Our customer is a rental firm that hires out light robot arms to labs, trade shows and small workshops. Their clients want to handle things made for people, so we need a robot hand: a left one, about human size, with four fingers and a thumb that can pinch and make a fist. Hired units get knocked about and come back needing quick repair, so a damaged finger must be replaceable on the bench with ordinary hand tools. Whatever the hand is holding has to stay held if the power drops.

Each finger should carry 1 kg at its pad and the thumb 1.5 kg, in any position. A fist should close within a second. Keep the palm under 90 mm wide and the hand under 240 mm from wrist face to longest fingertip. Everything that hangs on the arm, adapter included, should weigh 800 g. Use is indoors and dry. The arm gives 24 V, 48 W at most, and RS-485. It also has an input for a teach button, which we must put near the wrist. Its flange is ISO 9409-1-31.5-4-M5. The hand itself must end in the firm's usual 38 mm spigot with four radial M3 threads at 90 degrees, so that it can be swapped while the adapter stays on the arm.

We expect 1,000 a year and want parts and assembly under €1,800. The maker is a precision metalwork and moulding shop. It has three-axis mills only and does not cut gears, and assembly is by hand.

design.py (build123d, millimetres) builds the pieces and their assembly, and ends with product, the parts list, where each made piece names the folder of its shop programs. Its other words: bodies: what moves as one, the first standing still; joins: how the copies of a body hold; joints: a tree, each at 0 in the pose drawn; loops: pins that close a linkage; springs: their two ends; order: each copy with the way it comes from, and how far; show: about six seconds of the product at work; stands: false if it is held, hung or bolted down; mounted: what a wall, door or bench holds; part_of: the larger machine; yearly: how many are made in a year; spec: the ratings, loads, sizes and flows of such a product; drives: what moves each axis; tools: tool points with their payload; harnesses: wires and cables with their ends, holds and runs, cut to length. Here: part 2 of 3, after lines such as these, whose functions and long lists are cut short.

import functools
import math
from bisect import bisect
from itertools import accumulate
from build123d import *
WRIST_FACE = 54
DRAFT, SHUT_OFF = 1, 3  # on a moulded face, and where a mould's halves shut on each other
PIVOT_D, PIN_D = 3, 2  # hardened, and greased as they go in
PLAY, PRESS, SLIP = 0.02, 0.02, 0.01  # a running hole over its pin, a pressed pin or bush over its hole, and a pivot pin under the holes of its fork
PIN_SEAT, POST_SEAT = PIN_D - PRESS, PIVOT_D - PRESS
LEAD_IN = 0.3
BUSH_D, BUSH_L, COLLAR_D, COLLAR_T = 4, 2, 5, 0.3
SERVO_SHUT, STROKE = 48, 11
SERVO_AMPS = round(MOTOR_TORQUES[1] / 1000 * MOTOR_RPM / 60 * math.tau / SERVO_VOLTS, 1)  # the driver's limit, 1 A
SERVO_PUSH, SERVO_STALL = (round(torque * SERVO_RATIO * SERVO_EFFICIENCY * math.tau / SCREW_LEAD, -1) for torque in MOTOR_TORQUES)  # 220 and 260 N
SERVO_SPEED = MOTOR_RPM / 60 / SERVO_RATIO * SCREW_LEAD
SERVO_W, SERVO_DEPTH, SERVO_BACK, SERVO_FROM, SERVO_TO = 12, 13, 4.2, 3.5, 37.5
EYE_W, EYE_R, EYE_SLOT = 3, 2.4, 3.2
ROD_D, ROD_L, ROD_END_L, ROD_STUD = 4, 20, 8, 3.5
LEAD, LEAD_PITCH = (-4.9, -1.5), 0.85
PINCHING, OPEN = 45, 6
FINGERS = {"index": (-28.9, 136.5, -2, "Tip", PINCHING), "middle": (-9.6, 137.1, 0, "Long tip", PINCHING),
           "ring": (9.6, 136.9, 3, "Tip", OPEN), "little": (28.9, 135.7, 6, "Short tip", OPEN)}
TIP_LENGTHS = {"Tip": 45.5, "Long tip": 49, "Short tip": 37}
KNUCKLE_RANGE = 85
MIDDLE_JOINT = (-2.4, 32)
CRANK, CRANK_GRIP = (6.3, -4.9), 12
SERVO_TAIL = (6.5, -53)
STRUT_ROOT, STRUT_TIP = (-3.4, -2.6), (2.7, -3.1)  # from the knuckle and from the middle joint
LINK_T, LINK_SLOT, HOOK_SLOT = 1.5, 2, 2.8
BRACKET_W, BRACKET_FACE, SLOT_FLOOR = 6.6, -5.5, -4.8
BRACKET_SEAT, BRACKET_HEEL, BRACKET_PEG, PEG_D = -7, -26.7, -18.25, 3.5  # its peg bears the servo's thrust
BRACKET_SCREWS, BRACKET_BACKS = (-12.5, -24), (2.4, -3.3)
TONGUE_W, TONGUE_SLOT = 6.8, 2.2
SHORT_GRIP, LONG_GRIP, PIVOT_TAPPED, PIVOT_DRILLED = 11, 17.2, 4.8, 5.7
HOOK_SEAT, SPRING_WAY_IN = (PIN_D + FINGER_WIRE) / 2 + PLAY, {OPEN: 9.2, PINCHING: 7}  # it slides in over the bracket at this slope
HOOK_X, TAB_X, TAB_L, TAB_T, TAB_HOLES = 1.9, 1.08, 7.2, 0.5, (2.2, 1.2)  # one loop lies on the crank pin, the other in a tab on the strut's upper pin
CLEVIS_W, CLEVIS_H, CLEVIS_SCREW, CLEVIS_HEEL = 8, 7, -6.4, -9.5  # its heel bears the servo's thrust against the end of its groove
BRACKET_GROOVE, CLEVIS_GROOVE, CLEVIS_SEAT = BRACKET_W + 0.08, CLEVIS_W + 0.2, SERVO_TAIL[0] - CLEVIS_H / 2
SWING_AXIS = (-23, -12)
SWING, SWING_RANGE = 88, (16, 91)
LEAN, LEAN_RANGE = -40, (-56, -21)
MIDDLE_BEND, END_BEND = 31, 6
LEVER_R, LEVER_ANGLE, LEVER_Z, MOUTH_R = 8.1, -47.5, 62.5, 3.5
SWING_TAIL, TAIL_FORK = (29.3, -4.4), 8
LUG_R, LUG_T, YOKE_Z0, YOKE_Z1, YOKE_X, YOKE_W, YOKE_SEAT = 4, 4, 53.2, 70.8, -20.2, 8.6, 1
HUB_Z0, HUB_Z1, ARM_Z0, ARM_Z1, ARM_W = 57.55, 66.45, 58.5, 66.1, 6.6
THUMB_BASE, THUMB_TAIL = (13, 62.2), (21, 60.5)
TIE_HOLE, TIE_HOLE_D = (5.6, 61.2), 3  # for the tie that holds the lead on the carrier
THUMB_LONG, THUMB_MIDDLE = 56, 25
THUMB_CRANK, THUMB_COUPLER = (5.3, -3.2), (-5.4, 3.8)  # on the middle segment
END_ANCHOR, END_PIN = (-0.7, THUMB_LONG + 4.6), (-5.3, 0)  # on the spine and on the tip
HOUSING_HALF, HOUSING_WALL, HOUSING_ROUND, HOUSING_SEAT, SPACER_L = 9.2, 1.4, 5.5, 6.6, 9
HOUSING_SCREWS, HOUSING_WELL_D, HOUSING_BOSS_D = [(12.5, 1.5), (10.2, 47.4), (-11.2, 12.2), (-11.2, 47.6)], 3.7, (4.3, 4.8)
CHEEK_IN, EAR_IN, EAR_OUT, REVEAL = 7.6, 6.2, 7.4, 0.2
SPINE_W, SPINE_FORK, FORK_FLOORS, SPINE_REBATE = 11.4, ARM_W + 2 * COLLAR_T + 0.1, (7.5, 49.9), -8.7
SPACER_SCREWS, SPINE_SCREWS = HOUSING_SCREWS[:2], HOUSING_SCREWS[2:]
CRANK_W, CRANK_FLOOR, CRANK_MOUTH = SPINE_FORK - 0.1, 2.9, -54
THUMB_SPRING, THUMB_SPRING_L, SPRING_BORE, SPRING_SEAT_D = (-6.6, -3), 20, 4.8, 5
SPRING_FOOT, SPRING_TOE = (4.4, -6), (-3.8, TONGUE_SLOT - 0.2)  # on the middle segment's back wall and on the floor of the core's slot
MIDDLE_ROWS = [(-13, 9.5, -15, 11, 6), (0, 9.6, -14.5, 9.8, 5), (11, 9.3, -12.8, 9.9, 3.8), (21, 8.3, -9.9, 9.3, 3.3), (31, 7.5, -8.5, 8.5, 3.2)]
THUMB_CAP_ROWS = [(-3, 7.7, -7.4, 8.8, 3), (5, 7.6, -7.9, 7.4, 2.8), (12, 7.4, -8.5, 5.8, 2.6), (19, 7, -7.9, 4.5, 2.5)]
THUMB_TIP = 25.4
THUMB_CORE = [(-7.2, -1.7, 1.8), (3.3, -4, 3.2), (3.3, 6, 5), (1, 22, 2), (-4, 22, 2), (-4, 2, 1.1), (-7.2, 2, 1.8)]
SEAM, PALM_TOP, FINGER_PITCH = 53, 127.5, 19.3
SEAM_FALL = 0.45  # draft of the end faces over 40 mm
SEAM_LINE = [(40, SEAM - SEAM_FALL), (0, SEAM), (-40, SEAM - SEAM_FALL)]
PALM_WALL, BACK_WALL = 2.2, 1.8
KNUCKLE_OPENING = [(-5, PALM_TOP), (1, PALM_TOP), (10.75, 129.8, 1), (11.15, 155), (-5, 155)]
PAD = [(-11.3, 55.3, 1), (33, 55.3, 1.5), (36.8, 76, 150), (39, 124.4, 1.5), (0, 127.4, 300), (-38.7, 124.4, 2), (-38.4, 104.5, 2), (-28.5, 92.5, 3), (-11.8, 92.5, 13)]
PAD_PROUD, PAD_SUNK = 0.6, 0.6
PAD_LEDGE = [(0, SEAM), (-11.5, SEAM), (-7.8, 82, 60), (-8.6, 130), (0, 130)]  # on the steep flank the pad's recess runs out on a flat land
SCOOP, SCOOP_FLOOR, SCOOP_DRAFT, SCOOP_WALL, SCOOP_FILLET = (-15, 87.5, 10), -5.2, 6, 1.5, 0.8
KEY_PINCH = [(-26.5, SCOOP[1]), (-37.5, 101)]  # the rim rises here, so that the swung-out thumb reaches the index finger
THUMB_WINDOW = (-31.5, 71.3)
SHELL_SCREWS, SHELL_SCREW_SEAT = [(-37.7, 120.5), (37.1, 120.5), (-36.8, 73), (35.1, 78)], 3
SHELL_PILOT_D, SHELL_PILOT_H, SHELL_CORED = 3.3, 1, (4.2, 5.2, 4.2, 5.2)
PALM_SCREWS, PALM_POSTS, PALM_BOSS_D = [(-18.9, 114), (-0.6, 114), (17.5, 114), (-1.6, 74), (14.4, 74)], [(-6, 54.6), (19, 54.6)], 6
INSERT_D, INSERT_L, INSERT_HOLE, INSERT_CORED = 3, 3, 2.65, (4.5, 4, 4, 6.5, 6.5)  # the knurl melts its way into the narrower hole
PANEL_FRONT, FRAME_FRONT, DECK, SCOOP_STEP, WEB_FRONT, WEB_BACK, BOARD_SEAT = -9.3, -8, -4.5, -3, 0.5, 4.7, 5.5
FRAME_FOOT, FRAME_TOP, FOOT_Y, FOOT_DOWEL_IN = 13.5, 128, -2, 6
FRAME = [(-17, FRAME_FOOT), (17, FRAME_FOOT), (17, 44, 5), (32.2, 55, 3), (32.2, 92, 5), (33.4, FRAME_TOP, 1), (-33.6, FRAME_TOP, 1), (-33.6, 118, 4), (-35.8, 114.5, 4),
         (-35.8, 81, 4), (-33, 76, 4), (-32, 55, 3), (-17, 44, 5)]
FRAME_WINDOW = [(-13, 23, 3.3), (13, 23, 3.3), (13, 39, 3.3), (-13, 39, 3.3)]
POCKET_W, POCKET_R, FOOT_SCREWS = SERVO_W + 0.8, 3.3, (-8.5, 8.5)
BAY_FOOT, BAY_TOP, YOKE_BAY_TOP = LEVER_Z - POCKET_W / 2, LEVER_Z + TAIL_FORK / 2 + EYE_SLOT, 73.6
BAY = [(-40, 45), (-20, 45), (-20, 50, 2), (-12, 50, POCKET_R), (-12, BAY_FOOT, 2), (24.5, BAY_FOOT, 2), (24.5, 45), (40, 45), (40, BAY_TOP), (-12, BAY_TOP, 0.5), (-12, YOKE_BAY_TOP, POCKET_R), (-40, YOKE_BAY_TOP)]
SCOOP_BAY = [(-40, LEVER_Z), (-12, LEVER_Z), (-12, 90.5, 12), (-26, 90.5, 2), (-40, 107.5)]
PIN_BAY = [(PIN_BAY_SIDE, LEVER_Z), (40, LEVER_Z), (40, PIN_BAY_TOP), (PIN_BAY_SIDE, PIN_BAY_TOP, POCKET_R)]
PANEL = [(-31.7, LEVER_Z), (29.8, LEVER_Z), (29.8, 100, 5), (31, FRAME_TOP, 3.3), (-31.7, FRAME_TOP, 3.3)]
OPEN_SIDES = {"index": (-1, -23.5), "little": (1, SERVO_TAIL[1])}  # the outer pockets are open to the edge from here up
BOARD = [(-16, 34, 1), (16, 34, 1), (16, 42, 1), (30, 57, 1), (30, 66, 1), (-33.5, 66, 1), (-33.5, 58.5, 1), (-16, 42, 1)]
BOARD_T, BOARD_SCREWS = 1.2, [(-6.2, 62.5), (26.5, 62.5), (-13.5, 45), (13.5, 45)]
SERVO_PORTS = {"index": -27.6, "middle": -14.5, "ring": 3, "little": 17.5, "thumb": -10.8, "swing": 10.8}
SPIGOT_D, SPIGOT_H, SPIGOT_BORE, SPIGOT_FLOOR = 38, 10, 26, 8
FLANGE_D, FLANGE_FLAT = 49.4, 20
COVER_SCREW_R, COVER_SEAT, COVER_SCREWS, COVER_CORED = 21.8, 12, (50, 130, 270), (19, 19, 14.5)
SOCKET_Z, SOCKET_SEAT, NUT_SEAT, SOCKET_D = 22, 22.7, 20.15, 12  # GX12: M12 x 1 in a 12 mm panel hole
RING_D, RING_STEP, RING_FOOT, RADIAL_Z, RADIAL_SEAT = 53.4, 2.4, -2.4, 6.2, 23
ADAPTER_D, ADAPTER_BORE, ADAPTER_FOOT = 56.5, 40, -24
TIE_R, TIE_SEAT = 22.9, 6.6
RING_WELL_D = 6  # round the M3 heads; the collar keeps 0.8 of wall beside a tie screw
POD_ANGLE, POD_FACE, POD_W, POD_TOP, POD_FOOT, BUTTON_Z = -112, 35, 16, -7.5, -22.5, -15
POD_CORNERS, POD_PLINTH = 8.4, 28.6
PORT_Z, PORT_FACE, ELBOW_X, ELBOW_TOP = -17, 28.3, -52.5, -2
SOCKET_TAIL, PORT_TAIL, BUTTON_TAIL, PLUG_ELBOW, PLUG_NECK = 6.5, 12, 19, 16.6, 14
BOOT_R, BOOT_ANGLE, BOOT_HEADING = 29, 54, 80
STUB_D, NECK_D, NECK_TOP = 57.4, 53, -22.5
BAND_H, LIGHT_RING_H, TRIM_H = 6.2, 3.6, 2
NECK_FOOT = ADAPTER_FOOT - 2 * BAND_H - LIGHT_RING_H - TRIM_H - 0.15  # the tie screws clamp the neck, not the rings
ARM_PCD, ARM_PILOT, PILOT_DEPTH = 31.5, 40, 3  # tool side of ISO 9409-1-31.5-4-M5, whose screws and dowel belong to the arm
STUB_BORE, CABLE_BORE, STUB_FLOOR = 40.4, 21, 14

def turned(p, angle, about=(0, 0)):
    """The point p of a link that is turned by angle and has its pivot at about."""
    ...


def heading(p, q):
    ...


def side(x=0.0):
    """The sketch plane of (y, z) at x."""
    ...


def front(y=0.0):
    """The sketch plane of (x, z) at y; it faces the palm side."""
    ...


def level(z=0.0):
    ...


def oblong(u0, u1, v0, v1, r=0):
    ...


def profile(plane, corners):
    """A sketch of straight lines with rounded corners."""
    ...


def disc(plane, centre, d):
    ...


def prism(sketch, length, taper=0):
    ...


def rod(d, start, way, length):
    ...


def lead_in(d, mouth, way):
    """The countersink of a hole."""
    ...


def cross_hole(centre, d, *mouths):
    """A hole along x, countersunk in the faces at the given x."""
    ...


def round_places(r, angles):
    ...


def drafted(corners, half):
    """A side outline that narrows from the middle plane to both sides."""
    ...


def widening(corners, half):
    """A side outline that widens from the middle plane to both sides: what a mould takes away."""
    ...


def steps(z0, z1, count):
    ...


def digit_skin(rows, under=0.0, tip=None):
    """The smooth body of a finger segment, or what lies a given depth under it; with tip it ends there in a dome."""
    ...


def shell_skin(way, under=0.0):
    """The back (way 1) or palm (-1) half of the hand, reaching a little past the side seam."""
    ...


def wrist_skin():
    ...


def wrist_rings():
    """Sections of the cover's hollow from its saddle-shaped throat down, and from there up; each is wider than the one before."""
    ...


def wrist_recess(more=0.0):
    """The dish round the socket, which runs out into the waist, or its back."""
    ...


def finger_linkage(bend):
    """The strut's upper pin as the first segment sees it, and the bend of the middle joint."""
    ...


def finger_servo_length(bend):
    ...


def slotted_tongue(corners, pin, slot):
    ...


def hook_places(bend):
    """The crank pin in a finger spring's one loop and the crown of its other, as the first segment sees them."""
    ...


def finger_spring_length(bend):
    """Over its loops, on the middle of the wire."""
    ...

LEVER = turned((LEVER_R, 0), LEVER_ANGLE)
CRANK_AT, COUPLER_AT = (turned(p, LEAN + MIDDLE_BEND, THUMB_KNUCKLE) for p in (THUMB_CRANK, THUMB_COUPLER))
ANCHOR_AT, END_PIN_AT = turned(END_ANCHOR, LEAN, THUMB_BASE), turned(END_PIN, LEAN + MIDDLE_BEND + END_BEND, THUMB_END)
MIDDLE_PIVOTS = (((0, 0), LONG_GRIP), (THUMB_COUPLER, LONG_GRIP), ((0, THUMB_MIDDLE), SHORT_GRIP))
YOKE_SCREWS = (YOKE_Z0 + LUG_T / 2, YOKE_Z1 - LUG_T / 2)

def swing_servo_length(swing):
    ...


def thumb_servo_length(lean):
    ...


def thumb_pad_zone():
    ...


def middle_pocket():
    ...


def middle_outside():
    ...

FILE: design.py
def make_thumb_middle():
    with BuildPart() as part:
        add(middle_outside())
        add(middle_pocket(), mode=Mode.SUBTRACT)
        add([cross_hole(centre, PIVOT_D) for centre, _ in MIDDLE_PIVOTS], mode=Mode.SUBTRACT)
    return part.part


def make_thumb_pad():
    with BuildPart() as part:
        add(digit_skin(MIDDLE_ROWS))
        add(thumb_pad_zone(), mode=Mode.INTERSECT)
    return part.part


def make_thumb_core():
    return slotted_tongue(THUMB_CORE, END_PIN, LINK_SLOT)


def thumb_cap_body():
    root = [(-12, -6), (12, -6), (12, -1.6), (4.6, -1.2), (3.8, 4.5, 3.6), (-2.6, 4.5, 3), (-4.6, 2.6, 1), (-12, 3.2)]
    return digit_skin(THUMB_CAP_ROWS, tip=THUMB_TIP).cut(widening(root, 10))


def make_thumb_cap():
    with BuildPart() as part:
        add(thumb_cap_body())
        add(drafted(THUMB_CORE, TONGUE_W / 2), mode=Mode.SUBTRACT)
    return part.part


# Palm

def knuckle(name):
    x, z, fan = FINGERS[name][:3]
    return Pos(x, 0, z) * Rot(0, fan, 0)


def along_finger(name, z):
    """x and z in the hand of a point on a finger's line."""
    p = (knuckle(name) * Pos(0, 0, z)).position
    return p.X, p.Z


def finger_pockets(name):
    """Floor, both flanks, closed end and corner radius of what the frame leaves free along a finger's line."""
    w, tail = POCKET_W / 2, SERVO_TAIL[1]
    pockets = {"servo": (DECK, -w, w, tail, POCKET_R), "lead": (CLEVIS_SEAT, -w, w + 10 * (name == "little"), tail - 4, POCKET_R),
               "bracket": (BRACKET_SEAT, -BRACKET_GROOVE / 2, BRACKET_GROOVE / 2, BRACKET_HEEL - 1.5, 1.5), "clevis": (CLEVIS_SEAT, -CLEVIS_GROOVE / 2, CLEVIS_GROOVE / 2, tail + CLEVIS_HEEL, 1.5)}
    if name in OPEN_SIDES:
        s, end = OPEN_SIDES[name]
        pockets["edge"] = (DECK, *sorted((0, s * 2.5 * w)), end, POCKET_R)
    return pockets


def make_palm_frame():
    """A deep plate: the finger servos lie in pockets between its ribs, and the swing servo in a channel of its palm side."""
    x, y = SWING_TAIL
    with BuildPart() as part:
        extrude(profile(front(WEB_BACK), FRAME), WEB_BACK - FRAME_FRONT)
        extrude(profile(front(FRAME_FRONT), PANEL), FRAME_FRONT - PANEL_FRONT)
        extrude(profile(front(WEB_FRONT), BAY), 12, mode=Mode.SUBTRACT)
        extrude(profile(front(SCOOP_STEP), SCOOP_BAY), 12, mode=Mode.SUBTRACT)
        extrude(profile(front(SCOOP_STEP), PIN_BAY), 12, mode=Mode.SUBTRACT)
        # Fork for the swing servo's tail
        for s in (1, -1):
            extrude(profile(front(WEB_FRONT), oblong(x - 2.7, x + 2.7, LEVER_Z + s * EYE_SLOT / 2, LEVER_Z + s * TAIL_FORK / 2, 0.5)), WEB_FRONT - y + EYE_R)
        add([rod(PIN_SEAT, (x, y, LEVER_Z - TAIL_FORK / 2), (0, 0, 1), TAIL_FORK), lead_in(PIN_SEAT, (x, y, LEVER_Z - TAIL_FORK / 2), (0, 0, 1))], mode=Mode.SUBTRACT)
        extrude(profile(front(YOKE_SEAT), oblong(YOKE_X - YOKE_W / 2 - 0.05, YOKE_X + YOKE_W / 2 + 0.05, YOKE_Z0 - 1.6, YOKE_BAY_TOP, 1.5)), 1, mode=Mode.SUBTRACT)
        extrude(profile(front(WEB_BACK), FRAME_WINDOW), 14, mode=Mode.SUBTRACT)
        for name in FINGERS:
            for floor, x0, x1, end, r in finger_pockets(name).values():
                extrude(knuckle(name) * profile(front(floor), oblong(x0, x1, end, 5, r)), -15, mode=Mode.SUBTRACT)
            for d, depth in ((2.5, 7), (2.05, 8)):
                extrude(disc(front(CLEVIS_SEAT), along_finger(name, SERVO_TAIL[1] + CLEVIS_SCREW), d), depth, mode=Mode.SUBTRACT)
            extrude(disc(front(BRACKET_SEAT), along_finger(name, BRACKET_PEG), PEG_D), 3, mode=Mode.SUBTRACT)
        with Locations(*[front(PANEL_FRONT) * Pos(along_finger(name, z)) for name in FINGERS for z in BRACKET_SCREWS], *[Plane((YOKE_X, WEB_BACK, z), z_dir=(0, 1, 0)) for z in YOKE_SCREWS]):
            CounterSinkHole(1.35, 2.8, 4, 90)
        for p in BOARD_SCREWS:
            extrude(disc(front(BOARD_SEAT), p, 4.6), BOARD_SEAT - WEB_BACK)
            for d, depth in ((2, 6), (1.6, 6.9)):
                extrude(disc(front(BOARD_SEAT), p, d), depth, mode=Mode.SUBTRACT)
        with Locations(*[front(PANEL_FRONT) * Pos(p) for p in PALM_SCREWS]):
            CounterBoreHole(1.2, PALM_BOSS_D / 2 + 0.15, FRAME_FRONT - PANEL_FRONT, 15)
        add([rod(4, (u, FOOT_Y, FRAME_FOOT), (0, 0, 1), 12) for u in FOOT_SCREWS], mode=Mode.SUBTRACT)
        add([rod(POST_SEAT, (0, FOOT_Y, FRAME_FOOT), (0, 0, 1), FOOT_DOWEL_IN), lead_in(POST_SEAT, (0, FOOT_Y, FRAME_FOOT), (0, 0, 1))], mode=Mode.SUBTRACT)
    return part.part


def scoop(more=0.0):
    """The hollow in which the thumb swings."""
    x, z, r = SCOOP
    rim = [(u + more / 2, v + more, 3 + s * more) for (u, v), s in zip(KEY_PINCH, (0, 1))]
    hollow = prism(profile(front(SCOOP_FLOOR + more), [(-60, 30), (x + more, 30), (x + more, z + more, r + more / 2), *rim, (-60, rim[1][1])]), 24, -SCOOP_DRAFT)
    return hollow.fillet(SCOOP_FILLET + more, hollow.faces().sort_by(Axis.Y)[-1].edges())


def pad_zone():
    return prism(profile(front(-4), PAD), 25).cut(prism(profile(side(), PAD_LEDGE), 50))


def thumb_window():
    x, z = THUMB_WINDOW
    return prism(profile(front(-2), oblong(x, 0, 20, z, 2)), 30, DRAFT)


def boss(centre, d, y, way, length=20):
    return Solid.make_cone(d / 2, d / 2 + length * math.tan(math.radians(DRAFT)), length, Plane((centre[0], y, centre[1]), z_dir=(0, way, 0)))


def insert_hole(centre, depth):
    return Solid.make_cone(INSERT_HOLE / 2, INSERT_HOLE / 2 - depth * math.tan(math.radians(DRAFT)), depth, front(FRAME_FRONT).shift_origin((centre[0], FRAME_FRONT, centre[1])))


def make_palm_shell():
    with BuildPart() as room:
        add(shell_skin(-1, PALM_WALL))
        add(scoop(SCOOP_WALL).cut(thumb_window()), mode=Mode.SUBTRACT)
        fillet(room.edges(Select.NEW), SCOOP_FILLET)
        extrude(profile(side(), [(PANEL_FRONT - 0.3, PALM_TOP - 1.6), (-20, PALM_TOP - 2), (-20, 140), (PANEL_FRONT - 0.3, 140)]), 50, both=True, mode=Mode.SUBTRACT)
        add([boss(p, 4.6, 1, -1) for p in SHELL_SCREWS] + [boss(p, PALM_BOSS_D, FRAME_FRONT, -1) for p in PALM_SCREWS], mode=Mode.SUBTRACT)
        add([prism(profile(front(FRAME_FRONT), oblong(x - 3, x + 3, z - 0.5, z + 0.5, 0.4)), 14, -DRAFT) for x, z in PALM_POSTS], mode=Mode.SUBTRACT)
    with BuildPart() as part:
        add(shell_skin(-1))
        extrude(profile(side(), [*SEAM_LINE[1:], (-40, PALM_TOP - 0.7), (0, PALM_TOP)]), 50, both=True, mode=Mode.INTERSECT)
        add(pad_zone().cut(shell_skin(-1, PAD_SUNK)), mode=Mode.SUBTRACT)
        add(scoop(), mode=Mode.SUBTRACT)
        add(room.part, mode=Mode.SUBTRACT)
        add([boss(p, SHELL_PILOT_D, SHELL_PILOT_H, -1, 2) for p in SHELL_SCREWS])
        add([boss(p, 1.2, -depth, 1, 7) for p, depth in zip(SHELL_SCREWS, SHELL_CORED)] + [insert_hole(p, depth) for p, depth in zip(PALM_SCREWS, INSERT_CORED)], mode=Mode.SUBTRACT)
    return part.part


def make_palm_pad():
    with BuildPart() as part:
        add(shell_skin(-1, -PAD_PROUD))
        add(pad_zone(), mode=Mode.INTERSECT)
        add(shell_skin(-1, PAD_SUNK), mode=Mode.SUBTRACT)
    return part.part


def make_back_shell():
    with BuildPart() as part:
        add(shell_skin(1))
        extrude(profile(side(), [*SEAM_LINE[:2], (0, 145), (40, 145)]), 50, both=True, mode=Mode.INTERSECT)
        add(shell_skin(1, BACK_WALL).cut(*[boss(p, 5.2, -1, 1) for p in SHELL_SCREWS]), mode=Mode.SUBTRACT)
        extrude(profile(side(), KNUCKLE_OPENING), 50, both=True, mode=Mode.SUBTRACT)
        for x, z in SHELL_SCREWS:
            add([boss((x, z), 3.4, SHELL_SCREW_SEAT, 1), boss((x, z), SHELL_PILOT_D + 0.2, SHELL_PILOT_H + 0.2, -1, 2), rod(1.9, (x, 0, z), (0, 1, 0), 5)], mode=Mode.SUBTRACT)
    return part.part


def make_main_board():
    with BuildPart() as part:
        extrude(profile(level(), [(-x, z, r) for x, z, r in BOARD]), BOARD_T)
        with Locations(*[(-x, z) for x, z in BOARD_SCREWS]):
            Hole(1.1)
    return part.part


# Wrist and adapter

RADIALS, TIES = (0, 90, 180, 270), (45, 135, 225, 315)


def wrist_room(rings):
    """The hollow within the given sections, less the back of the dish with the seat of the socket's nut, and the screw bosses."""
    with BuildPart() as room:
        add(Solid.make_loft(rings, ruled=True))
        add(Pos(0, NUT_SEAT, SOCKET_Z) * Rot(DRAFT / 2, 0, 0) * Pos(0, -SOCKET_SEAT + 0.06, -SOCKET_Z) * wrist_recess(1.5), mode=Mode.SUBTRACT)
        post = Solid.make_cone(2.1, 2.4, 32, Plane((COVER_SCREW_R, 0, FRAME_FOOT))).fuse(prism(profile(level(FRAME_FOOT), oblong(COVER_SCREW_R, 32, -0.55, 0.55)), 30, -DRAFT / 2))
        add([post.rotate(Axis.Z, a) for a in COVER_SCREWS], mode=Mode.SUBTRACT)
        add([Solid.make_cone(0.95, 0.7, depth, Plane((*p, FRAME_FOOT - 1))) for p, depth in zip(round_places(COVER_SCREW_R, COVER_SCREWS), COVER_CORED)])
    return room.part


def wrist_outside():
    with BuildPart() as part:
        add(wrist_skin())
        ends = [(-40, SPIGOT_H + SEAM_FALL), (0, SPIGOT_H), (40, SPIGOT_H + SEAM_FALL), *((y, z - 0.2) for y, z in SEAM_LINE)]
        extrude(profile(side(), ends), 50, both=True, mode=Mode.INTERSECT)
        add(wrist_recess(), mode=Mode.SUBTRACT)
        add(rod(SOCKET_D + 0.2, (0, FLANGE_FLAT - 1, SOCKET_Z), (0, 1, 0), 6), mode=Mode.SUBTRACT)
    return part.part


def make_wrist_cover():
    lower, upper = wrist_rings()
    with BuildPart() as part:
        add(wrist_outside())
        add(wrist_room(lower[:0:-1] + upper), mode=Mode.SUBTRACT)
    return part.part


def make_wrist_base():
    r, bore = SPIGOT_D / 2 - 0.02, SPIGOT_BORE / 2
    with BuildPart() as part:
        revolve(profile(front(), [(bore, 0), (r - 0.5, 0), (r, 0.5), (r, SPIGOT_H), (FLANGE_D / 2, SPIGOT_H), (FLANGE_D / 2, FRAME_FOOT), (0, FRAME_FOOT), (0, SPIGOT_FLOOR), (bore, SPIGOT_FLOOR)]), Axis.Z)
        extrude(profile(level(SPIGOT_H), oblong(-30, 30, FLANGE_FLAT, 30)), 5, mode=Mode.SUBTRACT)
        add([rod(d, (x, FOOT_Y, 0), (0, 0, 1), 14) for x, d in ((FOOT_SCREWS[0], 4.5), (0, PIVOT_D + 0.02), (FOOT_SCREWS[1], 4.5))], mode=Mode.SUBTRACT)
        add([rod(d, (*p, SPIGOT_H), (0, 0, 1), depth) for p in round_places(COVER_SCREW_R, COVER_SCREWS) for d, depth in ((2.4, 4), (4.4, COVER_SEAT - SPIGOT_H))], mode=Mode.SUBTRACT)
        add([radial_hole(3, a, RADIAL_Z, bore - 1) for a in RADIALS], mode=Mode.SUBTRACT)
    return part.part


def radial_hole(d, angle, z, start, end=40):
    return rod(d, (*turned((start, 0), angle), z), (*turned((1, 0), angle), 0), end - start)


RING = [(SPIGOT_D / 2, RING_FOOT - 2), (ADAPTER_BORE / 2 - 0.03, RING_FOOT - 2), (ADAPTER_BORE / 2 - 0.03, RING_FOOT), (ADAPTER_D / 2 - 0.4, RING_FOOT), (ADAPTER_D / 2, RING_FOOT + 0.4),
        (ADAPTER_D / 2, RING_STEP - 0.8), (ADAPTER_D / 2 - 0.8, RING_STEP), (RING_D / 2, RING_STEP), (RING_D / 2, SPIGOT_H - 0.3), (RING_D / 2 - 0.3, SPIGOT_H),
        (SPIGOT_D / 2 + 0.5, SPIGOT_H), (SPIGOT_D / 2, SPIGOT_H - 0.5)]


def make_wrist_ring():
    with BuildPart() as part:
        revolve(profile(front(), RING), Axis.Z)
        for a in RADIALS:
            add([radial_hole(3.4, a, RADIAL_Z, 17), radial_hole(RING_WELL_D, a, RADIAL_Z, RADIAL_SEAT)], mode=Mode.SUBTRACT)
        with Locations(*[(*p, SPIGOT_H) for p in round_places(TIE_R, TIES)]):
            CounterBoreHole(1.7, RING_WELL_D / 2, SPIGOT_H - TIE_SEAT)
    return part.part


def make_arm_adapter():
    r = ADAPTER_D / 2
    with BuildPart() as part:
        with BuildSketch(level(POD_FOOT)) as plan:
            Circle(r - 0.02)
            add(profile(level(), [(*turned(p[:2], POD_ANGLE), p[2]) for p in ((20, -POD_W / 2 - 1.5, 0), (POD_FACE, -POD_W / 2, 1.5), (POD_FACE, POD_W / 2, 1.5), (20, POD_W / 2 + 1.5, 0))]))
            fillet([v for v in plan.vertices() if abs(math.hypot(v.X, v.Y) - r) < 0.1 and v.Y < -1], 6.2)
        extrude(amount=POD_TOP - POD_FOOT)
        for a in TIES:
            extrude(Rot(0, 0, POD_ANGLE) * profile(side(POD_PLINTH), [turned(p, a, (0, BUTTON_Z)) for p in oblong(POD_CORNERS, 20, -20, 20)]), 10, mode=Mode.SUBTRACT)
        extrude(disc(level(ADAPTER_FOOT), (0, 0), ADAPTER_D), RING_FOOT - ADAPTER_FOOT)
        extrude(disc(level(ADAPTER_FOOT), (0, 0), NECK_D), NECK_TOP - ADAPTER_FOOT, mode=Mode.SUBTRACT)
        for centre, d in (((0, 0), ADAPTER_BORE), *((p, 3.4) for p in round_places(TIE_R, TIES))):
            extrude(disc(level(ADAPTER_FOOT), centre, d), 30, mode=Mode.SUBTRACT)
        add([radial_hole(10, POD_ANGLE, BUTTON_Z, 15), radial_hole(8, 180, PORT_Z, 15)], mode=Mode.SUBTRACT)
    return part.part


STUB = [(ARM_PILOT / 2, -WRIST_FACE), (STUB_D / 2 - 0.5, -WRIST_FACE), (STUB_D / 2, 0.5 - WRIST_FACE), (STUB_D / 2, NECK_FOOT), (NECK_D / 2 - 0.04, NECK_FOOT), (NECK_D / 2 - 0.04, NECK_TOP - 0.4),
        (NECK_D / 2 - 0.44, NECK_TOP), (STUB_BORE / 2, NECK_TOP), (STUB_BORE / 2, STUB_FLOOR - WRIST_FACE), (CABLE_BORE / 2, STUB_FLOOR - WRIST_FACE),
        (CABLE_BORE / 2, PILOT_DEPTH - WRIST_FACE), (ARM_PILOT / 2, PILOT_DEPTH - WRIST_FACE)]


def make_arm_stub():
    with BuildPart() as part:
        revolve(profile(front(), STUB), Axis.Z)
        add([rod(d, (*p, NECK_TOP), (0, 0, -1), depth) for p in round_places(TIE_R, TIES) for d, depth in ((3, 7.5), (2.5, 8.7))], mode=Mode.SUBTRACT)
        add([rod(5.5, (*p, -WRIST_FACE), (0, 0, 1), STUB_FLOOR) for p in round_places(ARM_PCD / 2, TIES)], mode=Mode.SUBTRACT)
        add(rod(5, (ARM_PCD / 2, 0, -WRIST_FACE), (0, 0, 1), STUB_FLOOR), mode=Mode.SUBTRACT)
    return part.part


def neck_ring(height):
    with BuildPart() as part:
        extrude(disc(level(), (0, 0), STUB_D), height)
        Hole(NECK_D / 2)
    return part.part


def make_arm_band():
    return neck_ring(BAND_H)


def make_light_ring():
    return neck_ring(LIGHT_RING_H)


def make_trim_ring():
    return neck_ring(TRIM_H)


# Bought parts

def make_servo_case():
    with BuildPart() as part:
        extrude(profile(side(), [(-EYE_R, SERVO_FROM + 1), (-EYE_R, -EYE_R, EYE_R), (EYE_R, -EYE_R, EYE_R), (EYE_R, SERVO_FROM + 1)]), EYE_W / 2, both=True)
        chamfer([edge for face in part.faces().filter_by(Axis.X) for edge in face.edges()], LEAD_IN)
        extrude(profile(level(SERVO_FROM), oblong(-SERVO_W / 2, SERVO_W / 2, SERVO_BACK - SERVO_DEPTH, SERVO_BACK, 2.5)), SERVO_TO - SERVO_FROM)
        chamfer(part.faces().sort_by(Axis.Z)[-1].edges(), 0.6)
        add([cross_hole((0, 0), PIN_D + PLAY, EYE_W / 2, -EYE_W / 2), rod(ROD_D + 0.06, (0, 0, SERVO_SHUT - ROD_END_L - ROD_L), (0, 0, 1), ROD_L)], mode=Mode.SUBTRACT)
    return part.part


def make_servo_rod():
    with BuildPart() as part:
        extrude(disc(level(-ROD_END_L), (0, 0), ROD_D), -ROD_L)
        extrude(disc(level(-ROD_END_L), (0, 0), 2), ROD_STUD)
    return part.part


def make_palm_insert():
    with BuildPart() as part:
        extrude(disc(level(), (0, 0), INSERT_D), -INSERT_L)
        Hole(1)
    return part.part


def make_housing_spacer():
    with BuildPart() as part:
        Cylinder(1.25, SPACER_L)
        Hole(0.8)
    return part.part


def make_dowel(d, length):
    with BuildPart() as part:
        extrude(disc(level(), (0, 0), d), length)
        chamfer(part.edges().filter_by(GeomType.CIRCLE), d / 10)
    return part.part


def make_screw(kind, d, length, head_d, head_h):
    r, head = d / 2, head_d / 2
    point = [(0, -length), (0.2 * r, -length), (r, 0.8 * d - length)] if kind == "TAPPING" else [(0, -length), (0.76 * r, -length), (r, 0.12 * d - length)]
    pan = [(r, 0), (head, 0), (head, 0.5 * head_h), (0.63 * head, head_h), (0, head_h)]
    top = {"ISO4762": [(r, 0), (head, 0), (head, 0.9 * head_h), (0.91 * head, head_h), (0, head_h)], "ISO10642": [(r, -head_h), (head, 0), (0, 0)]}.get(kind, pan)
    with BuildPart() as part:
        revolve(profile(front(), point + top), Axis.Z)
        with BuildSketch(level(top[-1][1])):
            if top is pan:
                Rectangle(1.1 * head, 0.25 * d)
                Rectangle(0.25 * d, 1.1 * head)
            else:
                RegularPolygon(0.4 * d, 6, major_radius=False)
        extrude(amount=-0.55 * head_h, mode=Mode.SUBTRACT)
    return part.part


def make_wrist_socket():
    """GX12 panel socket; z = 0 is the panel's outer face."""
    r = SOCKET_D / 2
    with BuildPart() as part:
        revolve(profile(front(), [(0, -SOCKET_TAIL), (r, -SOCKET_TAIL), (r, 0), (7.5, 0), (7.5, 1.6), (r, 1.6), (r, 8), (4.8, 8), (4.8, 1.6), (0, 1.6)]), Axis.Z)
        add([rod(1, (*p, 1.6), (0, 0, 1), 5) for p in round_places(2.6, range(90, 450, 72))])
    return part.part


def make_socket_nut():
    with BuildPart() as part:
        with BuildSketch():
            RegularPolygon(7, 6, major_radius=False)
            Circle(SOCKET_D / 2, mode=Mode.SUBTRACT)
        extrude(amount=2.5)
    return part.part

def make_wrist_plug():
    """GX12 elbow plug in the socket's frame; the cable leaves along -x."""
    with BuildPart() as part:
        revolve(profile(front(), [(6, 3), (7.5, 3), (7.5, 11), (6, 11), (6, 12), (6.6, 12), (6.6, 21), (4.6, 23.5), (0, 23.5), (0, 8), (6, 8)]), Axis.Z)
        add([rod(0.8, (*p, 3.8), (0, 0, 1), 6.4) for p in round_places(7.6, range(0, 360, 20))], mode=Mode.SUBTRACT)
        add(rod(8.4, (0, 0, PLUG_ELBOW), (-1, 0, 0), PLUG_NECK))
        # The slotted screw that holds its hood
        add(rod(3.6, (6, 0, PLUG_ELBOW - 2), (1, 0, 0), 1.8))
        extrude(profile(side(7.2), oblong(-0.25, 0.25, PLUG_ELBOW - 4, PLUG_ELBOW)), 1, mode=Mode.SUBTRACT)
    return part.part


def make_arm_socket():
    """M8 panel socket; z = 0 is under its collar."""
    with BuildPart() as part:
        revolve(profile(front(), [(0, -PORT_TAIL), (4, -PORT_TAIL), (4, 0), (5, 0), (5, 2.5), (4, 2.5), (4, 9), (0, 9)]), Axis.Z)
    return part.part


def make_arm_plug():
    """Ribbed M8 elbow plug in the socket's frame; the cable leaves along +x."""
    elbow = -ELBOW_X - PORT_FACE
    ribs = [p for z in steps(11, 27, 7) for p in ((5, z), (4.1, z + 0.4), (4.1, z + 1), (5, z + 1.4))]
    with BuildPart() as part:
        revolve(profile(front(), [(4, 3), (5, 3), *ribs, (5, 29), (0, 29), (0, 9), (4, 9)]), Axis.Z)
        extrude(profile(level(29), round_places(5, range(0, 360, 60))), 2)
        add([rod(5.6, (0, 0, elbow), (1, 0, 0), 8), rod(8, (7, 0, elbow), (1, 0, 0), ELBOW_TOP - PORT_Z - 7)])
    return part.part


def make_plug_boot():
    with BuildPart() as part:
        revolve(disc(level(), (0, 0), 6.8), Axis((BOOT_R, 0, 0), (0, 1, 0)), BOOT_ANGLE)
    return part.part


def make_button():
    with BuildPart() as part:
        revolve(profile(front(), [(0, -BUTTON_TAIL), (5, -BUTTON_TAIL), (5, 0), (6.8, 0), (6.8, 1.2), (6, 2), (4.5, 2), (4.5, 0.5), (0, 0.5)]), Axis.Z)
        with BuildSketch(level(1)):
            with PolarLocations(6, 4, 45):
                Rectangle(2.4, 0.9)
        extrude(amount=1, mode=Mode.SUBTRACT)
    return part.part


def make_button_cap():
    with BuildPart() as part:
        revolve(profile(front(), [(0, 0.5), (4.45, 0.5), (4.45, 2.6, 0.4), (3.4, 2.6), (3, 2.1), (0, 2.1)]), Axis.Z)
    return part.part


# Where each copy stands, what carries it, and how it goes in

HAND = Pos(0, 0, WRIST_FACE)
CARRIER_AT = HAND * Pos(*SWING_AXIS) * Rot(0, 0, SWING + 90)
PLACES, BODIES = {}, {"palm": []}
JOINS, JOINTS, LOOPS, DRIVES, SPRINGS, TOOLS, SERVOS = [], [], [], [], [], [], {}


def place(piece, body, at):
    PLACES.setdefault(piece, []).append(at)
    BODIES.setdefault(body, []).append(f"{piece}-{len(PLACES[piece])}")
    return BODIES[body][-1]


def point(frame, *p):
    return [round(v, 4) for v in (frame * Pos(*p)).position]


def way(frame, *v):
    return [round(c, 5) for c in (frame * Pos(*v)).position - frame.position]


def pivot(frame, at, angle=0):
    return frame * Pos(0, *at) * Rot(angle, 0, 0)


def span(frame, start, end):
    """The place of a link that runs along its z from start to end."""
    return pivot(frame, start, heading(start, end) - 90)


def across(frame, at, x, sense=1):
    """The place of a pin or screw whose z points along the hinge."""
    return frame * Pos(x, *at) * Rot(0, 90 * sense, 0)


def facing(p, z_dir, x_dir=None):
    return HAND * Plane(p, x_dir=x_dir, z_dir=z_dir).location


def put(copies, frame, direction, travel=30):
    return {"put": [copies] if isinstance(copies, str) else copies, "from": way(frame, *direction), "travel": travel}


def group(name, *steps):
    return {"group": name, "steps": [{"put": [step]} if isinstance(step, str) else step for step in steps]}


def hinge(name, on, moves, frame, limits=None):
    JOINTS.append({"name": name, "type": "hinge", "on": on, "moves": moves, "at": point(frame, 0, 0, 0), "axis": way(frame, 1, 0, 0), **({"range": limits} if limits else {})})


def loop(first, second, frame, at):
    LOOPS.append({"between": [first, second], "at": point(frame, 0, *at), "axis": way(frame, 1, 0, 0)})


def dowel(length, body, holder, frame, at, face):
    """A 2 mm pin, pressed in until the ram lands on the face at that x."""
    sense = math.copysign(1, face)
    pin = place(f"Dowel {PIN_D}x{length}", body, across(frame, at, face, -sense))
    JOINS.append([pin, holder, "press"])
    return put(pin, frame, (sense, 0, 0), 20)


def bush_pair(body, holder, frame, at, width, piece="Bush"):
    """Two bushes, pressed in from both sides up to their collars."""
    bushes = {s: place(piece, body, across(frame, at, s * width / 2, -s)) for s in (1, -1)}
    JOINS.extend([bush, holder, "press"] for bush in bushes.values())
    return [put(bush, frame, (s, 0, 0), 8) for s, bush in bushes.items()]


def pivot_set(body, frame, at, grip, sense):
    """A pivot pin from one side, and its screw from the other."""
    pin = place("Pivot pin" if grip == SHORT_GRIP else "Long pivot pin", body, across(frame, at, 0, sense))
    return [put(pin, frame, (sense, 0, 0), 22), put(place("Pivot screw", body, across(frame, at, -sense * grip / 2, -sense)), frame, (-sense, 0, 0), 10)]


def servo(name, on, frame, tail, eye, driven):
    """A linear servo that rocks on its tail pin and pushes a pin of the driven body."""
    case_at = span(frame, tail, eye)
    rod_at = case_at * Pos(0, 0, math.dist(tail, eye))
    case, push_rod, end = place("Servo case", f"{name} servo", case_at), place("Servo rod", f"{name} rod", rod_at), place("Rod end", f"{name} rod", rod_at)
    hinge(f"{name} servo rock", on, f"{name} servo", case_at)
    JOINTS.append({"name": f"{name} stroke", "type": "slide", "on": f"{name} servo", "moves": f"{name} rod", "at": point(case_at, 0, 0, SERVO_TO - 3), "axis": way(case_at, 0, 0, 1)})
    loop(f"{name} rod", driven, frame, eye)
    SERVOS[name] = (case, case_at)
    return [case, push_rod], group(f"{name} servo", {"put": [case, push_rod]}, put(end, case_at, (0, 0, 1), 10))


def drive(joint, unit, length, limits):
    """Torque by the servo's shortest lever over the joint's range, and speed by its longest."""
    levers = [abs(length(a + 0.1) - length(a)) / math.radians(0.1) for a in steps(*limits, 20)]
    rated, peak = (round(force * min(levers) / 1000, 2) for force in (SERVO_PUSH, SERVO_STALL))
    DRIVES.append({"joint": joint, "by": unit, "rated": rated, "peak": peak, "speed": round(math.degrees(SERVO_SPEED / max(levers))), "brake": True})


def finger(name):
    kind, bend = FINGERS[name][3:]
    base = HAND * knuckle(name)
    strut_pin, curl = finger_linkage(bend)
    first_at = pivot(base, (0, 0), bend)
    tip_at = pivot(first_at, MIDDLE_JOINT, curl)
    one, two, link = f"{name} first", f"{name} tip", f"{name} strut"
    bracket, clevis = place("Knuckle bracket", "palm", base), place("Tail clevis", "palm", pivot(base, SERVO_TAIL))
    start, end = hook_places(bend)
    spring_at = first_at * Plane(start, x_dir=Vector(1, 0, 0).cross(end - start), z_dir=end - start).location * Pos(0, 0, -HOOK_SEAT)
    spring = place("Finger spring" if bend == OPEN else "Stretched finger spring", one, spring_at)
    tab = place("Spring tab", link, span(first_at, strut_pin, CRANK) * Pos(TAB_X, 0, 0))
    first, sleeve = place("First segment", one, first_at), place("Finger sleeve", one, first_at)
    root, shell, cap = (place(piece, two, tip_at) for piece in ("Tip root", f"{kind} shell", f"{kind} cap"))
    strut = place("Strut", link, span(base, STRUT_ROOT, turned(strut_pin, bend)))
    JOINS.extend([[sleeve, first, "overmould"], [cap, shell, "overmould"], [shell, root, "glue"]])
    hinge(name, "palm", one, base, [-bend, KNUCKLE_RANGE - bend])
    hinge(f"{name} middle joint", one, two, tip_at)
    hinge(f"{name} strut pin", "palm", link, pivot(base, STRUT_ROOT))
    loop(link, two, tip_at, STRUT_TIP)
    unit, servo_group = servo(name, "palm", base, SERVO_TAIL, turned(CRANK, bend), one)
    # The servo turns both joints: 1 kg on the open middle finger's pad asks 1.15 N m here, or 183 N of the rod. A fist takes 0.7 s.
    drive(name, unit, finger_servo_length, (0, KNUCKLE_RANGE))
    SPRINGS.append({"copy": spring, "from": [one, point(spring_at, 0, 0, 0)], "to": [link, point(spring_at, 0, 0, finger_spring_length(bend))]})
    TOOLS.append({"on": cap, "at": point(tip_at, 0, -2.5, TIP_LENGTHS[kind] - 7), "payload_kg": 1})
    bracket_screws = [place("Bracket screw", "palm", base * Pos(0, PANEL_FRONT, z) * Rot(90, 0, 0)) for z in BRACKET_SCREWS]
    clevis_screw = place("Clevis screw", "palm", pivot(base, SERVO_TAIL) * Pos(0, CLEVIS_H / 2, CLEVIS_SCREW) * Rot(-90, 0, 0))
    return [servo_group, group(one, first, put(sleeve, first_at, (0, 0, 1), 45)),
            group(two, shell, put(cap, tip_at, (0, 0, 1), 50), put(root, tip_at, (0, 0, -1))), group(f"{name} spring", tab, {"put": [spring], "in_place": "threaded"}),
            group(f"{name} finger", bracket, *bush_pair("palm", bracket, base, (0, 0), BRACKET_W), put(strut, base, (0, -1, 0)), dowel(6, "palm", bracket, base, STRUT_ROOT, BRACKET_W / 2),
                  put(f"@{one}", first_at, (0, 0, 1), 50), *pivot_set(one, first_at, (0, 0), SHORT_GRIP, -1),
                  put(f"@{name} spring", first_at, (0, *turned((0, -1), SPRING_WAY_IN[bend])), 45),
                  put(f"@{two}", first_at, (0, -0.4, 0.9)), dowel(6, two, root, tip_at, STRUT_TIP, TONGUE_W / 2), *pivot_set(one, first_at, MIDDLE_JOINT, SHORT_GRIP, -1),
                  put(f"@{name} servo", base, (0, 0, -1)), dowel(CRANK_GRIP, one, first, first_at, CRANK, CRANK_GRIP / 2),
                  put(clevis, base, (0, 0, -1), 15), dowel(CLEVIS_W, "palm", clevis, base, SERVO_TAIL, CLEVIS_W / 2)),
            put(f"@{name} finger", base, (0, 1, 0), 90), put(bracket_screws, base, (0, -1, 0), 12), put(clevis_screw, base, (0, 1, 0), 15)]


def thumb():
    housing_at = pivot(CARRIER_AT, THUMB_BASE, LEAN)
    middle_at = pivot(housing_at, (0, THUMB_LONG), MIDDLE_BEND)
    coil_at, spring_at = pivot(middle_at, (0, THUMB_MIDDLE)), pivot(housing_at, THUMB_SPRING)
    end_at = coil_at * Rot(END_BEND, 0, 0)
    # The swing servo works in a level plane, whose (y, z) is the hand's (y, -x).
    flat, in_flat = HAND * Pos(0, 0, LEVER_Z) * Rot(0, -90, 0), lambda p: (p[1], -p[0])
    lever = in_flat(turned(LEVER, SWING + 90, SWING_AXIS))
    yoke, carrier = place("Thumb yoke", "palm", HAND), place("Thumb carrier", "thumb carrier", CARRIER_AT)
    post = place("Thumb post", "palm", HAND * Pos(*SWING_AXIS, YOKE_Z0))
    spine, outer, inner = (place(piece, "thumb housing", housing_at) for piece in ("Thumb spine", "Outer thumb housing", "Inner thumb housing"))
    base_pin = place("Base pin", "thumb housing", across(housing_at, (0, 0), 0, -1))
    spring, end_spring = place("Thumb spring", "thumb housing", spring_at), place("End spring", "thumb middle", coil_at)
    spacers = [place("Housing spacer", "thumb housing", across(housing_at, p, 0)) for p in SPACER_SCREWS]
    screws = {s: [place("Housing screw", "thumb housing", across(housing_at, p, s * HOUSING_SEAT, s)) for p in HOUSING_SCREWS] for s in (1, -1)}
    middle, pad, crank = (place(piece, "thumb middle", middle_at) for piece in ("Thumb middle", "Thumb pad", "Thumb crank"))
    core, cap = (place(piece, "thumb tip", end_at) for piece in ("Thumb core", "Thumb cap"))
    links = {s: place("Long link", f"thumb link {k}", span(CARRIER_AT, THUMB_TAIL, COUPLER_AT) * Pos(s * (EAR_IN + EAR_OUT) / 2, 0, 0)) for k, s in ((1, 1), (2, -1))}
    end_link = place("End link", "thumb end link", span(CARRIER_AT, ANCHOR_AT, END_PIN_AT))
    JOINS.extend([[post, yoke, "press"], [base_pin, spine, "press"], [pad, middle, "overmould"], [cap, core, "overmould"]])
    hinge("thumb swing", "palm", "thumb carrier", pivot(flat, in_flat(SWING_AXIS)), [v - SWING for v in SWING_RANGE])
    hinge("thumb bend", "thumb carrier", "thumb housing", housing_at, [v - LEAN for v in LEAN_RANGE])
    hinge("thumb middle joint", "thumb housing", "thumb middle", middle_at)
    hinge("thumb end joint", "thumb middle", "thumb tip", end_at)
    for k, s in ((1, 1), (2, -1)):
        beside = CARRIER_AT * Pos(s * (EAR_IN + EAR_OUT) / 2, 0, 0)
        hinge(f"thumb link {k} pin", "thumb carrier", f"thumb link {k}", pivot(beside, THUMB_TAIL))
        loop(f"thumb link {k}", "thumb middle", beside, COUPLER_AT)
    hinge("thumb end link pin", "thumb housing", "thumb end link", pivot(CARRIER_AT, ANCHOR_AT))
    loop("thumb end link", "thumb tip", CARRIER_AT, END_PIN_AT)
    swing_unit, swing_group = servo("swing", "palm", flat, in_flat(SWING_TAIL), lever, "thumb carrier")
    bend_unit, bend_group = servo("thumb", "thumb carrier", CARRIER_AT, THUMB_TAIL, CRANK_AT, "thumb middle")
    drive("thumb swing", swing_unit, swing_servo_length, SWING_RANGE)
    drive("thumb bend", bend_unit, thumb_servo_length, LEAN_RANGE)
    SPRINGS.extend([{"copy": spring, "from": ["thumb carrier", point(spring_at, 0, 0, 0)], "to": ["thumb housing", point(spring_at, 0, 0, THUMB_SPRING_L)]},
                    {"copy": end_spring, "from": ["thumb middle", point(coil_at, -0.7, *SPRING_FOOT)], "to": ["thumb tip", point(end_at, 0.7, *SPRING_TOE)]}])
    TOOLS.append({"on": cap, "at": point(end_at, 0, -7.5, THUMB_TIP - 8), "payload_kg": 1.5})
    yoke_screws = [place("Yoke screw", "palm", facing((YOKE_X, WEB_BACK, z), (0, 1, 0))) for z in YOKE_SCREWS]
    right, left, up = (1, 0, 0), (-1, 0, 0), (0, 0, 1)
    hub = flat * Pos((HUB_Z0 + HUB_Z1) / 2 - LEVER_Z, 0, 0)
    # The linkage is pinned together in the open, on the bench, before its covers go on. The tail pin is set by a hollow ram that lands on the carrier.
    return [swing_group, bend_group, group("thumb middle", middle, put(pad, middle_at, up)), group("thumb tip", core, put(cap, end_at, up)),
            group("thumb spine", spine, *bush_pair("thumb housing", spine, housing_at, (0, THUMB_LONG), SPINE_W), put(end_link, housing_at, up),
                  dowel(12, "thumb housing", spine, housing_at, END_ANCHOR, SPINE_W / 2 + COLLAR_T)),
            group("thumb crank", crank, *bush_pair("thumb middle", crank, middle_at, THUMB_COUPLER, CRANK_W, "Trunnion")),
            group("outer housing", outer, put(spacers, housing_at, left), put(screws[1][:2], housing_at, right, 10)),
            group("thumb", carrier, *bush_pair("thumb carrier", carrier, hub, in_flat(SWING_AXIS), HUB_Z1 - HUB_Z0), *bush_pair("thumb carrier", carrier, CARRIER_AT, THUMB_BASE, ARM_W),
                  put("@swing servo", HAND, (0, 1, 0)), dowel(8, "thumb carrier", carrier, flat, lever, ARM_Z1 - LEVER_Z), put(yoke, HAND, (0, 1, 0)), put(post, HAND, (0, 0, -1)),
                  put(spring, housing_at, up), put("@thumb spine", housing_at, up), put(base_pin, housing_at, left), put("@thumb crank", housing_at, (0, -1, 0)), put("@thumb servo", housing_at, (0, 1, 0)),
                  dowel(16, "thumb carrier", carrier, CARRIER_AT, THUMB_TAIL, 8), dowel(8, "thumb middle", crank, middle_at, THUMB_CRANK, CRANK_W / 2),
                  *(put(link, housing_at, (s, 0, 0)) for s, link in links.items()), put("@outer housing", housing_at, right), put(screws[1][2:], housing_at, right, 10),
                  put(inner, housing_at, left), put(screws[-1], housing_at, left, 10), put("@thumb middle", middle_at, up, 50),
                  *pivot_set("thumb middle", middle_at, THUMB_COUPLER, LONG_GRIP, 1), *pivot_set("thumb middle", middle_at, (0, 0), LONG_GRIP, 1), put(end_spring, middle_at, up),
                  put("@thumb tip", middle_at, up), dowel(6, "thumb tip", core, end_at, END_PIN, TONGUE_W / 2), *pivot_set("thumb middle", middle_at, (0, THUMB_MIDDLE), SHORT_GRIP, 1)),
            put("@thumb", HAND, (0, -1, 0), 80), put(yoke_screws, HAND, (0, 1, 0), 15), dowel(TAIL_FORK, "palm", "Palm frame-1", flat, in_flat(SWING_TAIL), -TAIL_FORK / 2)]


def fixed(piece, direction, travel=30, at=(HAND,)):
    """Copies on the palm, and the step that brings them."""
    return put([place(piece, "palm", spot) for spot in at], HAND, direction, travel)


UP, DOWN, BACK, PALM_SIDE = (0, 0, 1), (0, 0, -1), (0, 1, 0), (0, -1, 0)
POD_WAY = (*turned((1, 0), POD_ANGLE), 0)
SOCKET_AT, PORT_AT = facing((0, SOCKET_SEAT, SOCKET_Z), BACK, (1, 0, 0)), facing((-PORT_FACE, 0, PORT_Z), (-1, 0, 0), UP)
BUTTON_AT, BOOT_AT = facing((*turned((POD_FACE, 0), POD_ANGLE), BUTTON_Z), POD_WAY), HAND * Pos(ELBOW_X, 0, ELBOW_TOP) * Rot(0, 0, BOOT_HEADING)
BOOT_END = BOOT_AT * Pos(BOOT_R, 0, 0) * Rot(0, BOOT_ANGLE, 0) * Pos(-BOOT_R, 0, 0)
FINGER_STEPS = [step for name in FINGERS for step in finger(name)]
THUMB_STEPS = thumb()
ORDER = [
    {"put": [place("Palm frame", "palm", HAND)]}, *FINGER_STEPS, *THUMB_STEPS,
    group("palm shell", place("Palm shell", "palm", HAND), fixed("Palm insert", BACK, at=[facing((x, FRAME_FRONT, z), BACK) for x, z in PALM_SCREWS]), fixed("Palm pad", PALM_SIDE)),
    {"put": ["@palm shell"], "turn": {"at": point(HAND, 0, FRAME_FRONT, SEAM), "axis": [1, 0, 0], "angle": 6}, "path": [[0, -4, 1], [0, -8, 8], [0, 0, 10], [90, 0, 0]]},
    fixed("Palm screw", BACK, at=[facing((x, WEB_BACK, z), BACK) for x, z in PALM_SCREWS]),
    fixed("Main board", BACK, at=[facing((0, BOARD_SEAT, 0), BACK, (-1, 0, 0))]), fixed("Board screw", BACK, at=[facing((x, BOARD_SEAT + BOARD_T, z), BACK) for x, z in BOARD_SCREWS]),
    group("wrist", place("Wrist cover", "palm", HAND), fixed("Wrist socket", BACK, at=[SOCKET_AT]),
          {"put": [place("Socket nut", "palm", facing((0, NUT_SEAT, SOCKET_Z), PALM_SIDE, (1, 0, 0)))], "path": [[0, -8, 0], [0, 0, -30]]}),
    put("@wrist", HAND, DOWN, 60), fixed("Foot dowel", DOWN, at=[HAND * Pos(0, FOOT_Y, FRAME_FOOT - 4)]), fixed("Wrist base", DOWN),
    fixed("Foot screw", DOWN, at=[facing((x, FOOT_Y, SPIGOT_FLOOR), DOWN) for x in FOOT_SCREWS]),
    fixed("Cover screw", DOWN, at=[facing((*p, COVER_SEAT), DOWN) for p in round_places(COVER_SCREW_R, COVER_SCREWS)]),
    fixed("Back shell", BACK), fixed("Shell screw", BACK, at=[facing((x, SHELL_SCREW_SEAT, z), BACK) for x, z in SHELL_SCREWS]),
    group("adapter", place("Arm stub", "palm", HAND),
          *(fixed(piece, UP, at=[HAND * Pos(0, 0, z)]) for piece, z in zip(("Arm band", "Light ring", "Trim ring", "Arm band"), accumulate((NECK_FOOT, BAND_H, LIGHT_RING_H, TRIM_H)))),
          fixed("Arm adapter", UP), put([place(piece, "palm", BUTTON_AT) for piece in ("Button", "Button cap")], HAND, POD_WAY), fixed("Arm socket", (-1, 0, 0), at=[PORT_AT]),
          fixed("Wrist ring", UP), fixed("Tie screw", UP, 45, [facing((*p, TIE_SEAT), UP) for p in round_places(TIE_R, TIES)])),
    put("@adapter", HAND, DOWN),
    *(fixed("Radial screw", (*out, 0), at=[facing((RADIAL_SEAT * out[0], RADIAL_SEAT * out[1], RADIAL_Z), (*out, 0))]) for out in round_places(1, RADIALS)),
    fixed("Wrist plug", BACK, at=[SOCKET_AT]), put([place("Arm plug", "palm", PORT_AT), place("Plug boot", "palm", BOOT_AT)], HAND, (-1, 0, 0))]
JOINS += [["Palm pad-1", "Palm shell-1", "glue"], ["Foot dowel-1", "Palm frame-1", "press"]]
JOINS += [[f"Palm insert-{k + 1}", "Palm shell-1", "press"] for k in range(len(PALM_SCREWS))]  # knurled and melted in

# Rails: 24 V, 2 A from the arm's tool port, which the arm's stop circuit switches, through the outer cable and the inlet to J1 and a 2.5 A fuse;
# 12 V from the board's 5 A step-down converter to the servos, which take 3.6 A together; 3.3 V, 20 mA from its regulator to processor and RS-485 transceiver, whose lines a TVS array guards at J1.
# Each servo holds its own driver, potentiometer and force sensor, and draws 1 A at most. Its lead brings the serial bus, and 12 V through a 1.5 A fuse:
# index J2, middle J3, ring J4, little J5, thumb bend J6, thumb swing J7. The button's two wires go to the arm's teaching input.
# All six close together; three at a time then squeeze, and a servo that has reached its force is switched off, since its screw holds.
SERVO_WIRES = [("+12V_{}", "red", SERVO_AMPS), ("GND", "black", SERVO_AMPS), ("COMMAND", "yellow", 0.01), ("REPLY", "blue", 0.01)]
BUS_WIRES = [("GND", "black", 2), ("+24V", "red", 2), ("A", "yellow", 0.05), ("B", "green", 0.05)]  # pins 1 to 4 of the wrist socket
INLET_PINS, ARM_PINS = "3412", "3124"
LEAD_LENGTHS = {**{name: [24] for name in FINGERS}, "thumb": [20, 47, 24], "swing": [37, 23]}
LEG_TIE, BOARD_FITTED = (18.3, 1.5, 31), "Board screw-4"


def terminals(copy, by, frame, pitch):
    """Four wires in a square, which leave along the frame's -z."""
    pins = {str(k): point(frame, *p, 0) for k, p in enumerate(round_places(pitch / math.sqrt(2), TIES), 1)}
    return {"on": copy, "by": by, "at": point(frame, 0, 0, 0), "out": way(frame, 0, 0, -1), "pins": pins}


def servo_lead(name, port):
    case, case_at = SERVOS[name]
    lengths, holds, via = LEAD_LENGTHS[name], {}, [point(case_at, -6.8, 0.5, -6)]
    if name == "thumb":
        holds["carrier"] = {"tie": "Thumb carrier-1", "at": point(CARRIER_AT, -4.6, TIE_HOLE[0], 59.2), "along": way(CARRIER_AT, 0, -1, 0)}
        via = [point(CARRIER_AT, -4.7, 14.5, 57), "carrier", lengths[1], point(HAND, -14, -11, 55), point(HAND, -15.5, -10, 48), point(HAND, -19, -5, 41)]
    if name == "swing":
        via = [point(HAND, 29.3, -6, 54), point(HAND, 25.5, -3, 47.5), point(HAND, 19.5, -3, 42)]
    if name not in FINGERS:
        s, (x, y, z) = math.copysign(1, SERVO_PORTS[name]), LEG_TIE
        holds["leg"] = {"tie": "Palm frame-1", "at": point(HAND, s * x, y, z), "along": DOWN, "after": BOARD_FITTED}
        via += ["leg", lengths[-1], point(HAND, s * 15.5, 7.5, z - 6.5)]
    return {"name": f"{name.title()} lead", "after": "Long link-2" if name == "thumb" else BOARD_FITTED, "holds": holds, "runs": [{"via": ["servo", lengths[0], *via, "port"], **({"cover": "sleeve"} if name == "thumb" else {})}],
            "ends": {"servo": terminals(case, "lead", case_at * Pos(*LEAD, SERVO_FROM), LEAD_PITCH), "port": {"board": "Main board-1", "ref": port, "after": BOARD_FITTED, "keyed": "needs no key: all ports share one bus, and each servo answers to its address"}},
            "wires": [[net.format(name.upper()), f"servo.{k}", f"port.{k}", f"AWG30 silicone {colour}", amps] for k, (net, colour, amps) in enumerate(SERVO_WIRES, 1)]}


def taped(angle, radius):
    return {"stub": {"by": "tape", "on": "Arm stub-1", "at": [*turned((CABLE_BORE / 2 - radius, 0), angle), STUB_FLOOR - 2], "along": DOWN}}


def to_arm(angle):
    return {"by": "open", "at": [*turned((CABLE_BORE / 2 - 2, 0), angle), 1], "out": UP, "row": [*turned((0, 1), angle), 0], "pitch": 2.5}


HARNESSES = [
    *(servo_lead(name, f"J{k}") for k, name in enumerate(SERVO_PORTS, 2)),
    {"name": "Inlet", "after": BOARD_FITTED, "ends": {"socket": terminals("Wrist socket-1", "solder", SOCKET_AT * Pos(0, 0, -SOCKET_TAIL), 3.2), "board": {"board": "Main board-1", "ref": "J1"}},
     "runs": [{"via": ["socket", 66, point(HAND, 5, 4, 26.5), point(HAND, 0, -11, 28), point(HAND, -4, 2, 26.5), "board"], "cover": "sleeve"}],
     "wires": [[net, f"socket.{k + 1}", f"board.{INLET_PINS[k]}", f"AWG24 PTFE {colour}", amps] for k, (net, colour, amps) in enumerate(BUS_WIRES)]},
    {"name": "Tool port", "after": "Arm socket-1", "ends": {"socket": terminals("Arm socket-1", "solder", PORT_AT * Pos(0, 0, -PORT_TAIL), 2.4), "arm": to_arm(140)},
     "holds": taped(140, 1.4), "runs": [{"via": ["socket", 31, "stub", 12, "arm"], "cover": "twisted"}],
     "wires": [[net, f"socket.{pin}", f"arm.{pin}", f"AWG24 PTFE {colour}", amps] for pin, (net, colour, amps) in zip(ARM_PINS, BUS_WIRES)]},
    {"name": "Teach button", "after": "Arm socket-1",
     "ends": {"button": {"on": "Button-1", "by": "solder", "at": point(BUTTON_AT, 0, 0, -BUTTON_TAIL), "out": way(BUTTON_AT, 0, 0, -1), "row": way(HAND, *turned((0, 1), POD_ANGLE), 0), "pitch": 5}, "arm": to_arm(POD_ANGLE)},
     "holds": taped(POD_ANGLE, 1), "runs": [["button", 32, "stub", 12, "arm"]],
     "wires": [["TEACH", "button.1", "arm.1", "AWG28 PTFE white", 0.01], ["COMMON", "button.2", "arm.2", "AWG28 PTFE grey", 0.01]]},
    {"name": "Outer cable",
     "ends": {"hand": {"on": "Wrist socket-1", "drawn": "Wrist plug-1", "by": "M12 5", "at": point(SOCKET_AT, -PLUG_NECK, 0, PLUG_ELBOW), "out": way(SOCKET_AT, 0, 0, 1), "exit": way(SOCKET_AT, -1, 0, 0)},
              "arm": {"on": "Arm socket-1", "drawn": "Plug boot-1", "by": "M8 4", "at": point(BOOT_END, 0, 0, 0), "out": way(PORT_AT, 0, 0, 1), "exit": way(BOOT_END, 0, 0, 1)}},
     "runs": [["hand", 52, "arm"]],
     "cables": [{"kind": "4x0.25 twisted-pair cable", "d": 4.5, "from": "hand", "to": "arm", "cores": [[net, str(k + 1), ARM_PINS[k], colour, amps] for k, (net, colour, amps) in enumerate(BUS_WIRES)]}]}]

# Standard, diameter, length, head across and high. Machine screws are A2-70. They and the rod ends are set with threadlocker, but for the palm screws: it would craze the shell.
SCREWS = {"Pivot screw": ("ISO7045", 2, 4, 4, 1.6), "Board screw": ("ISO7045", 2, 5, 4, 1.6), "Housing screw": ("ISO7045", 1.6, 5, 3.2, 1.3),
          "Bracket screw": ("ISO10642", 2.5, 6, 5.6, 1.55), "Yoke screw": ("ISO10642", 2.5, 8, 5.6, 1.55), "Clevis screw": ("ISO7045", 2.5, 12, 5, 2.1),
          "Foot screw": ("ISO4762", 4, 12, 7, 4), "Radial screw": ("ISO4762", 3, 10, 5.5, 3), "Tie screw": ("ISO4762", 3, 35, 5.5, 3),
          "Palm screw": ("ISO7045", 2, 16, 4, 1.6), "Shell screw": ("TAPPING", 1.7, 6.5, 3.2, 1.4), "Cover screw": ("TAPPING", 2.2, 9.5, 4.2, 1.8)}
DOWELS = {"Dowel 2x6": (2, 6), "Dowel 2x8": (2, 8), "Dowel 2x12": (2, 12), "Dowel 2x16": (2, 16), "Foot dowel": (3, 10), "Thumb post": (3, 18)}


def copies(name, shape):
    return [at * shape for at in PLACES[name]]
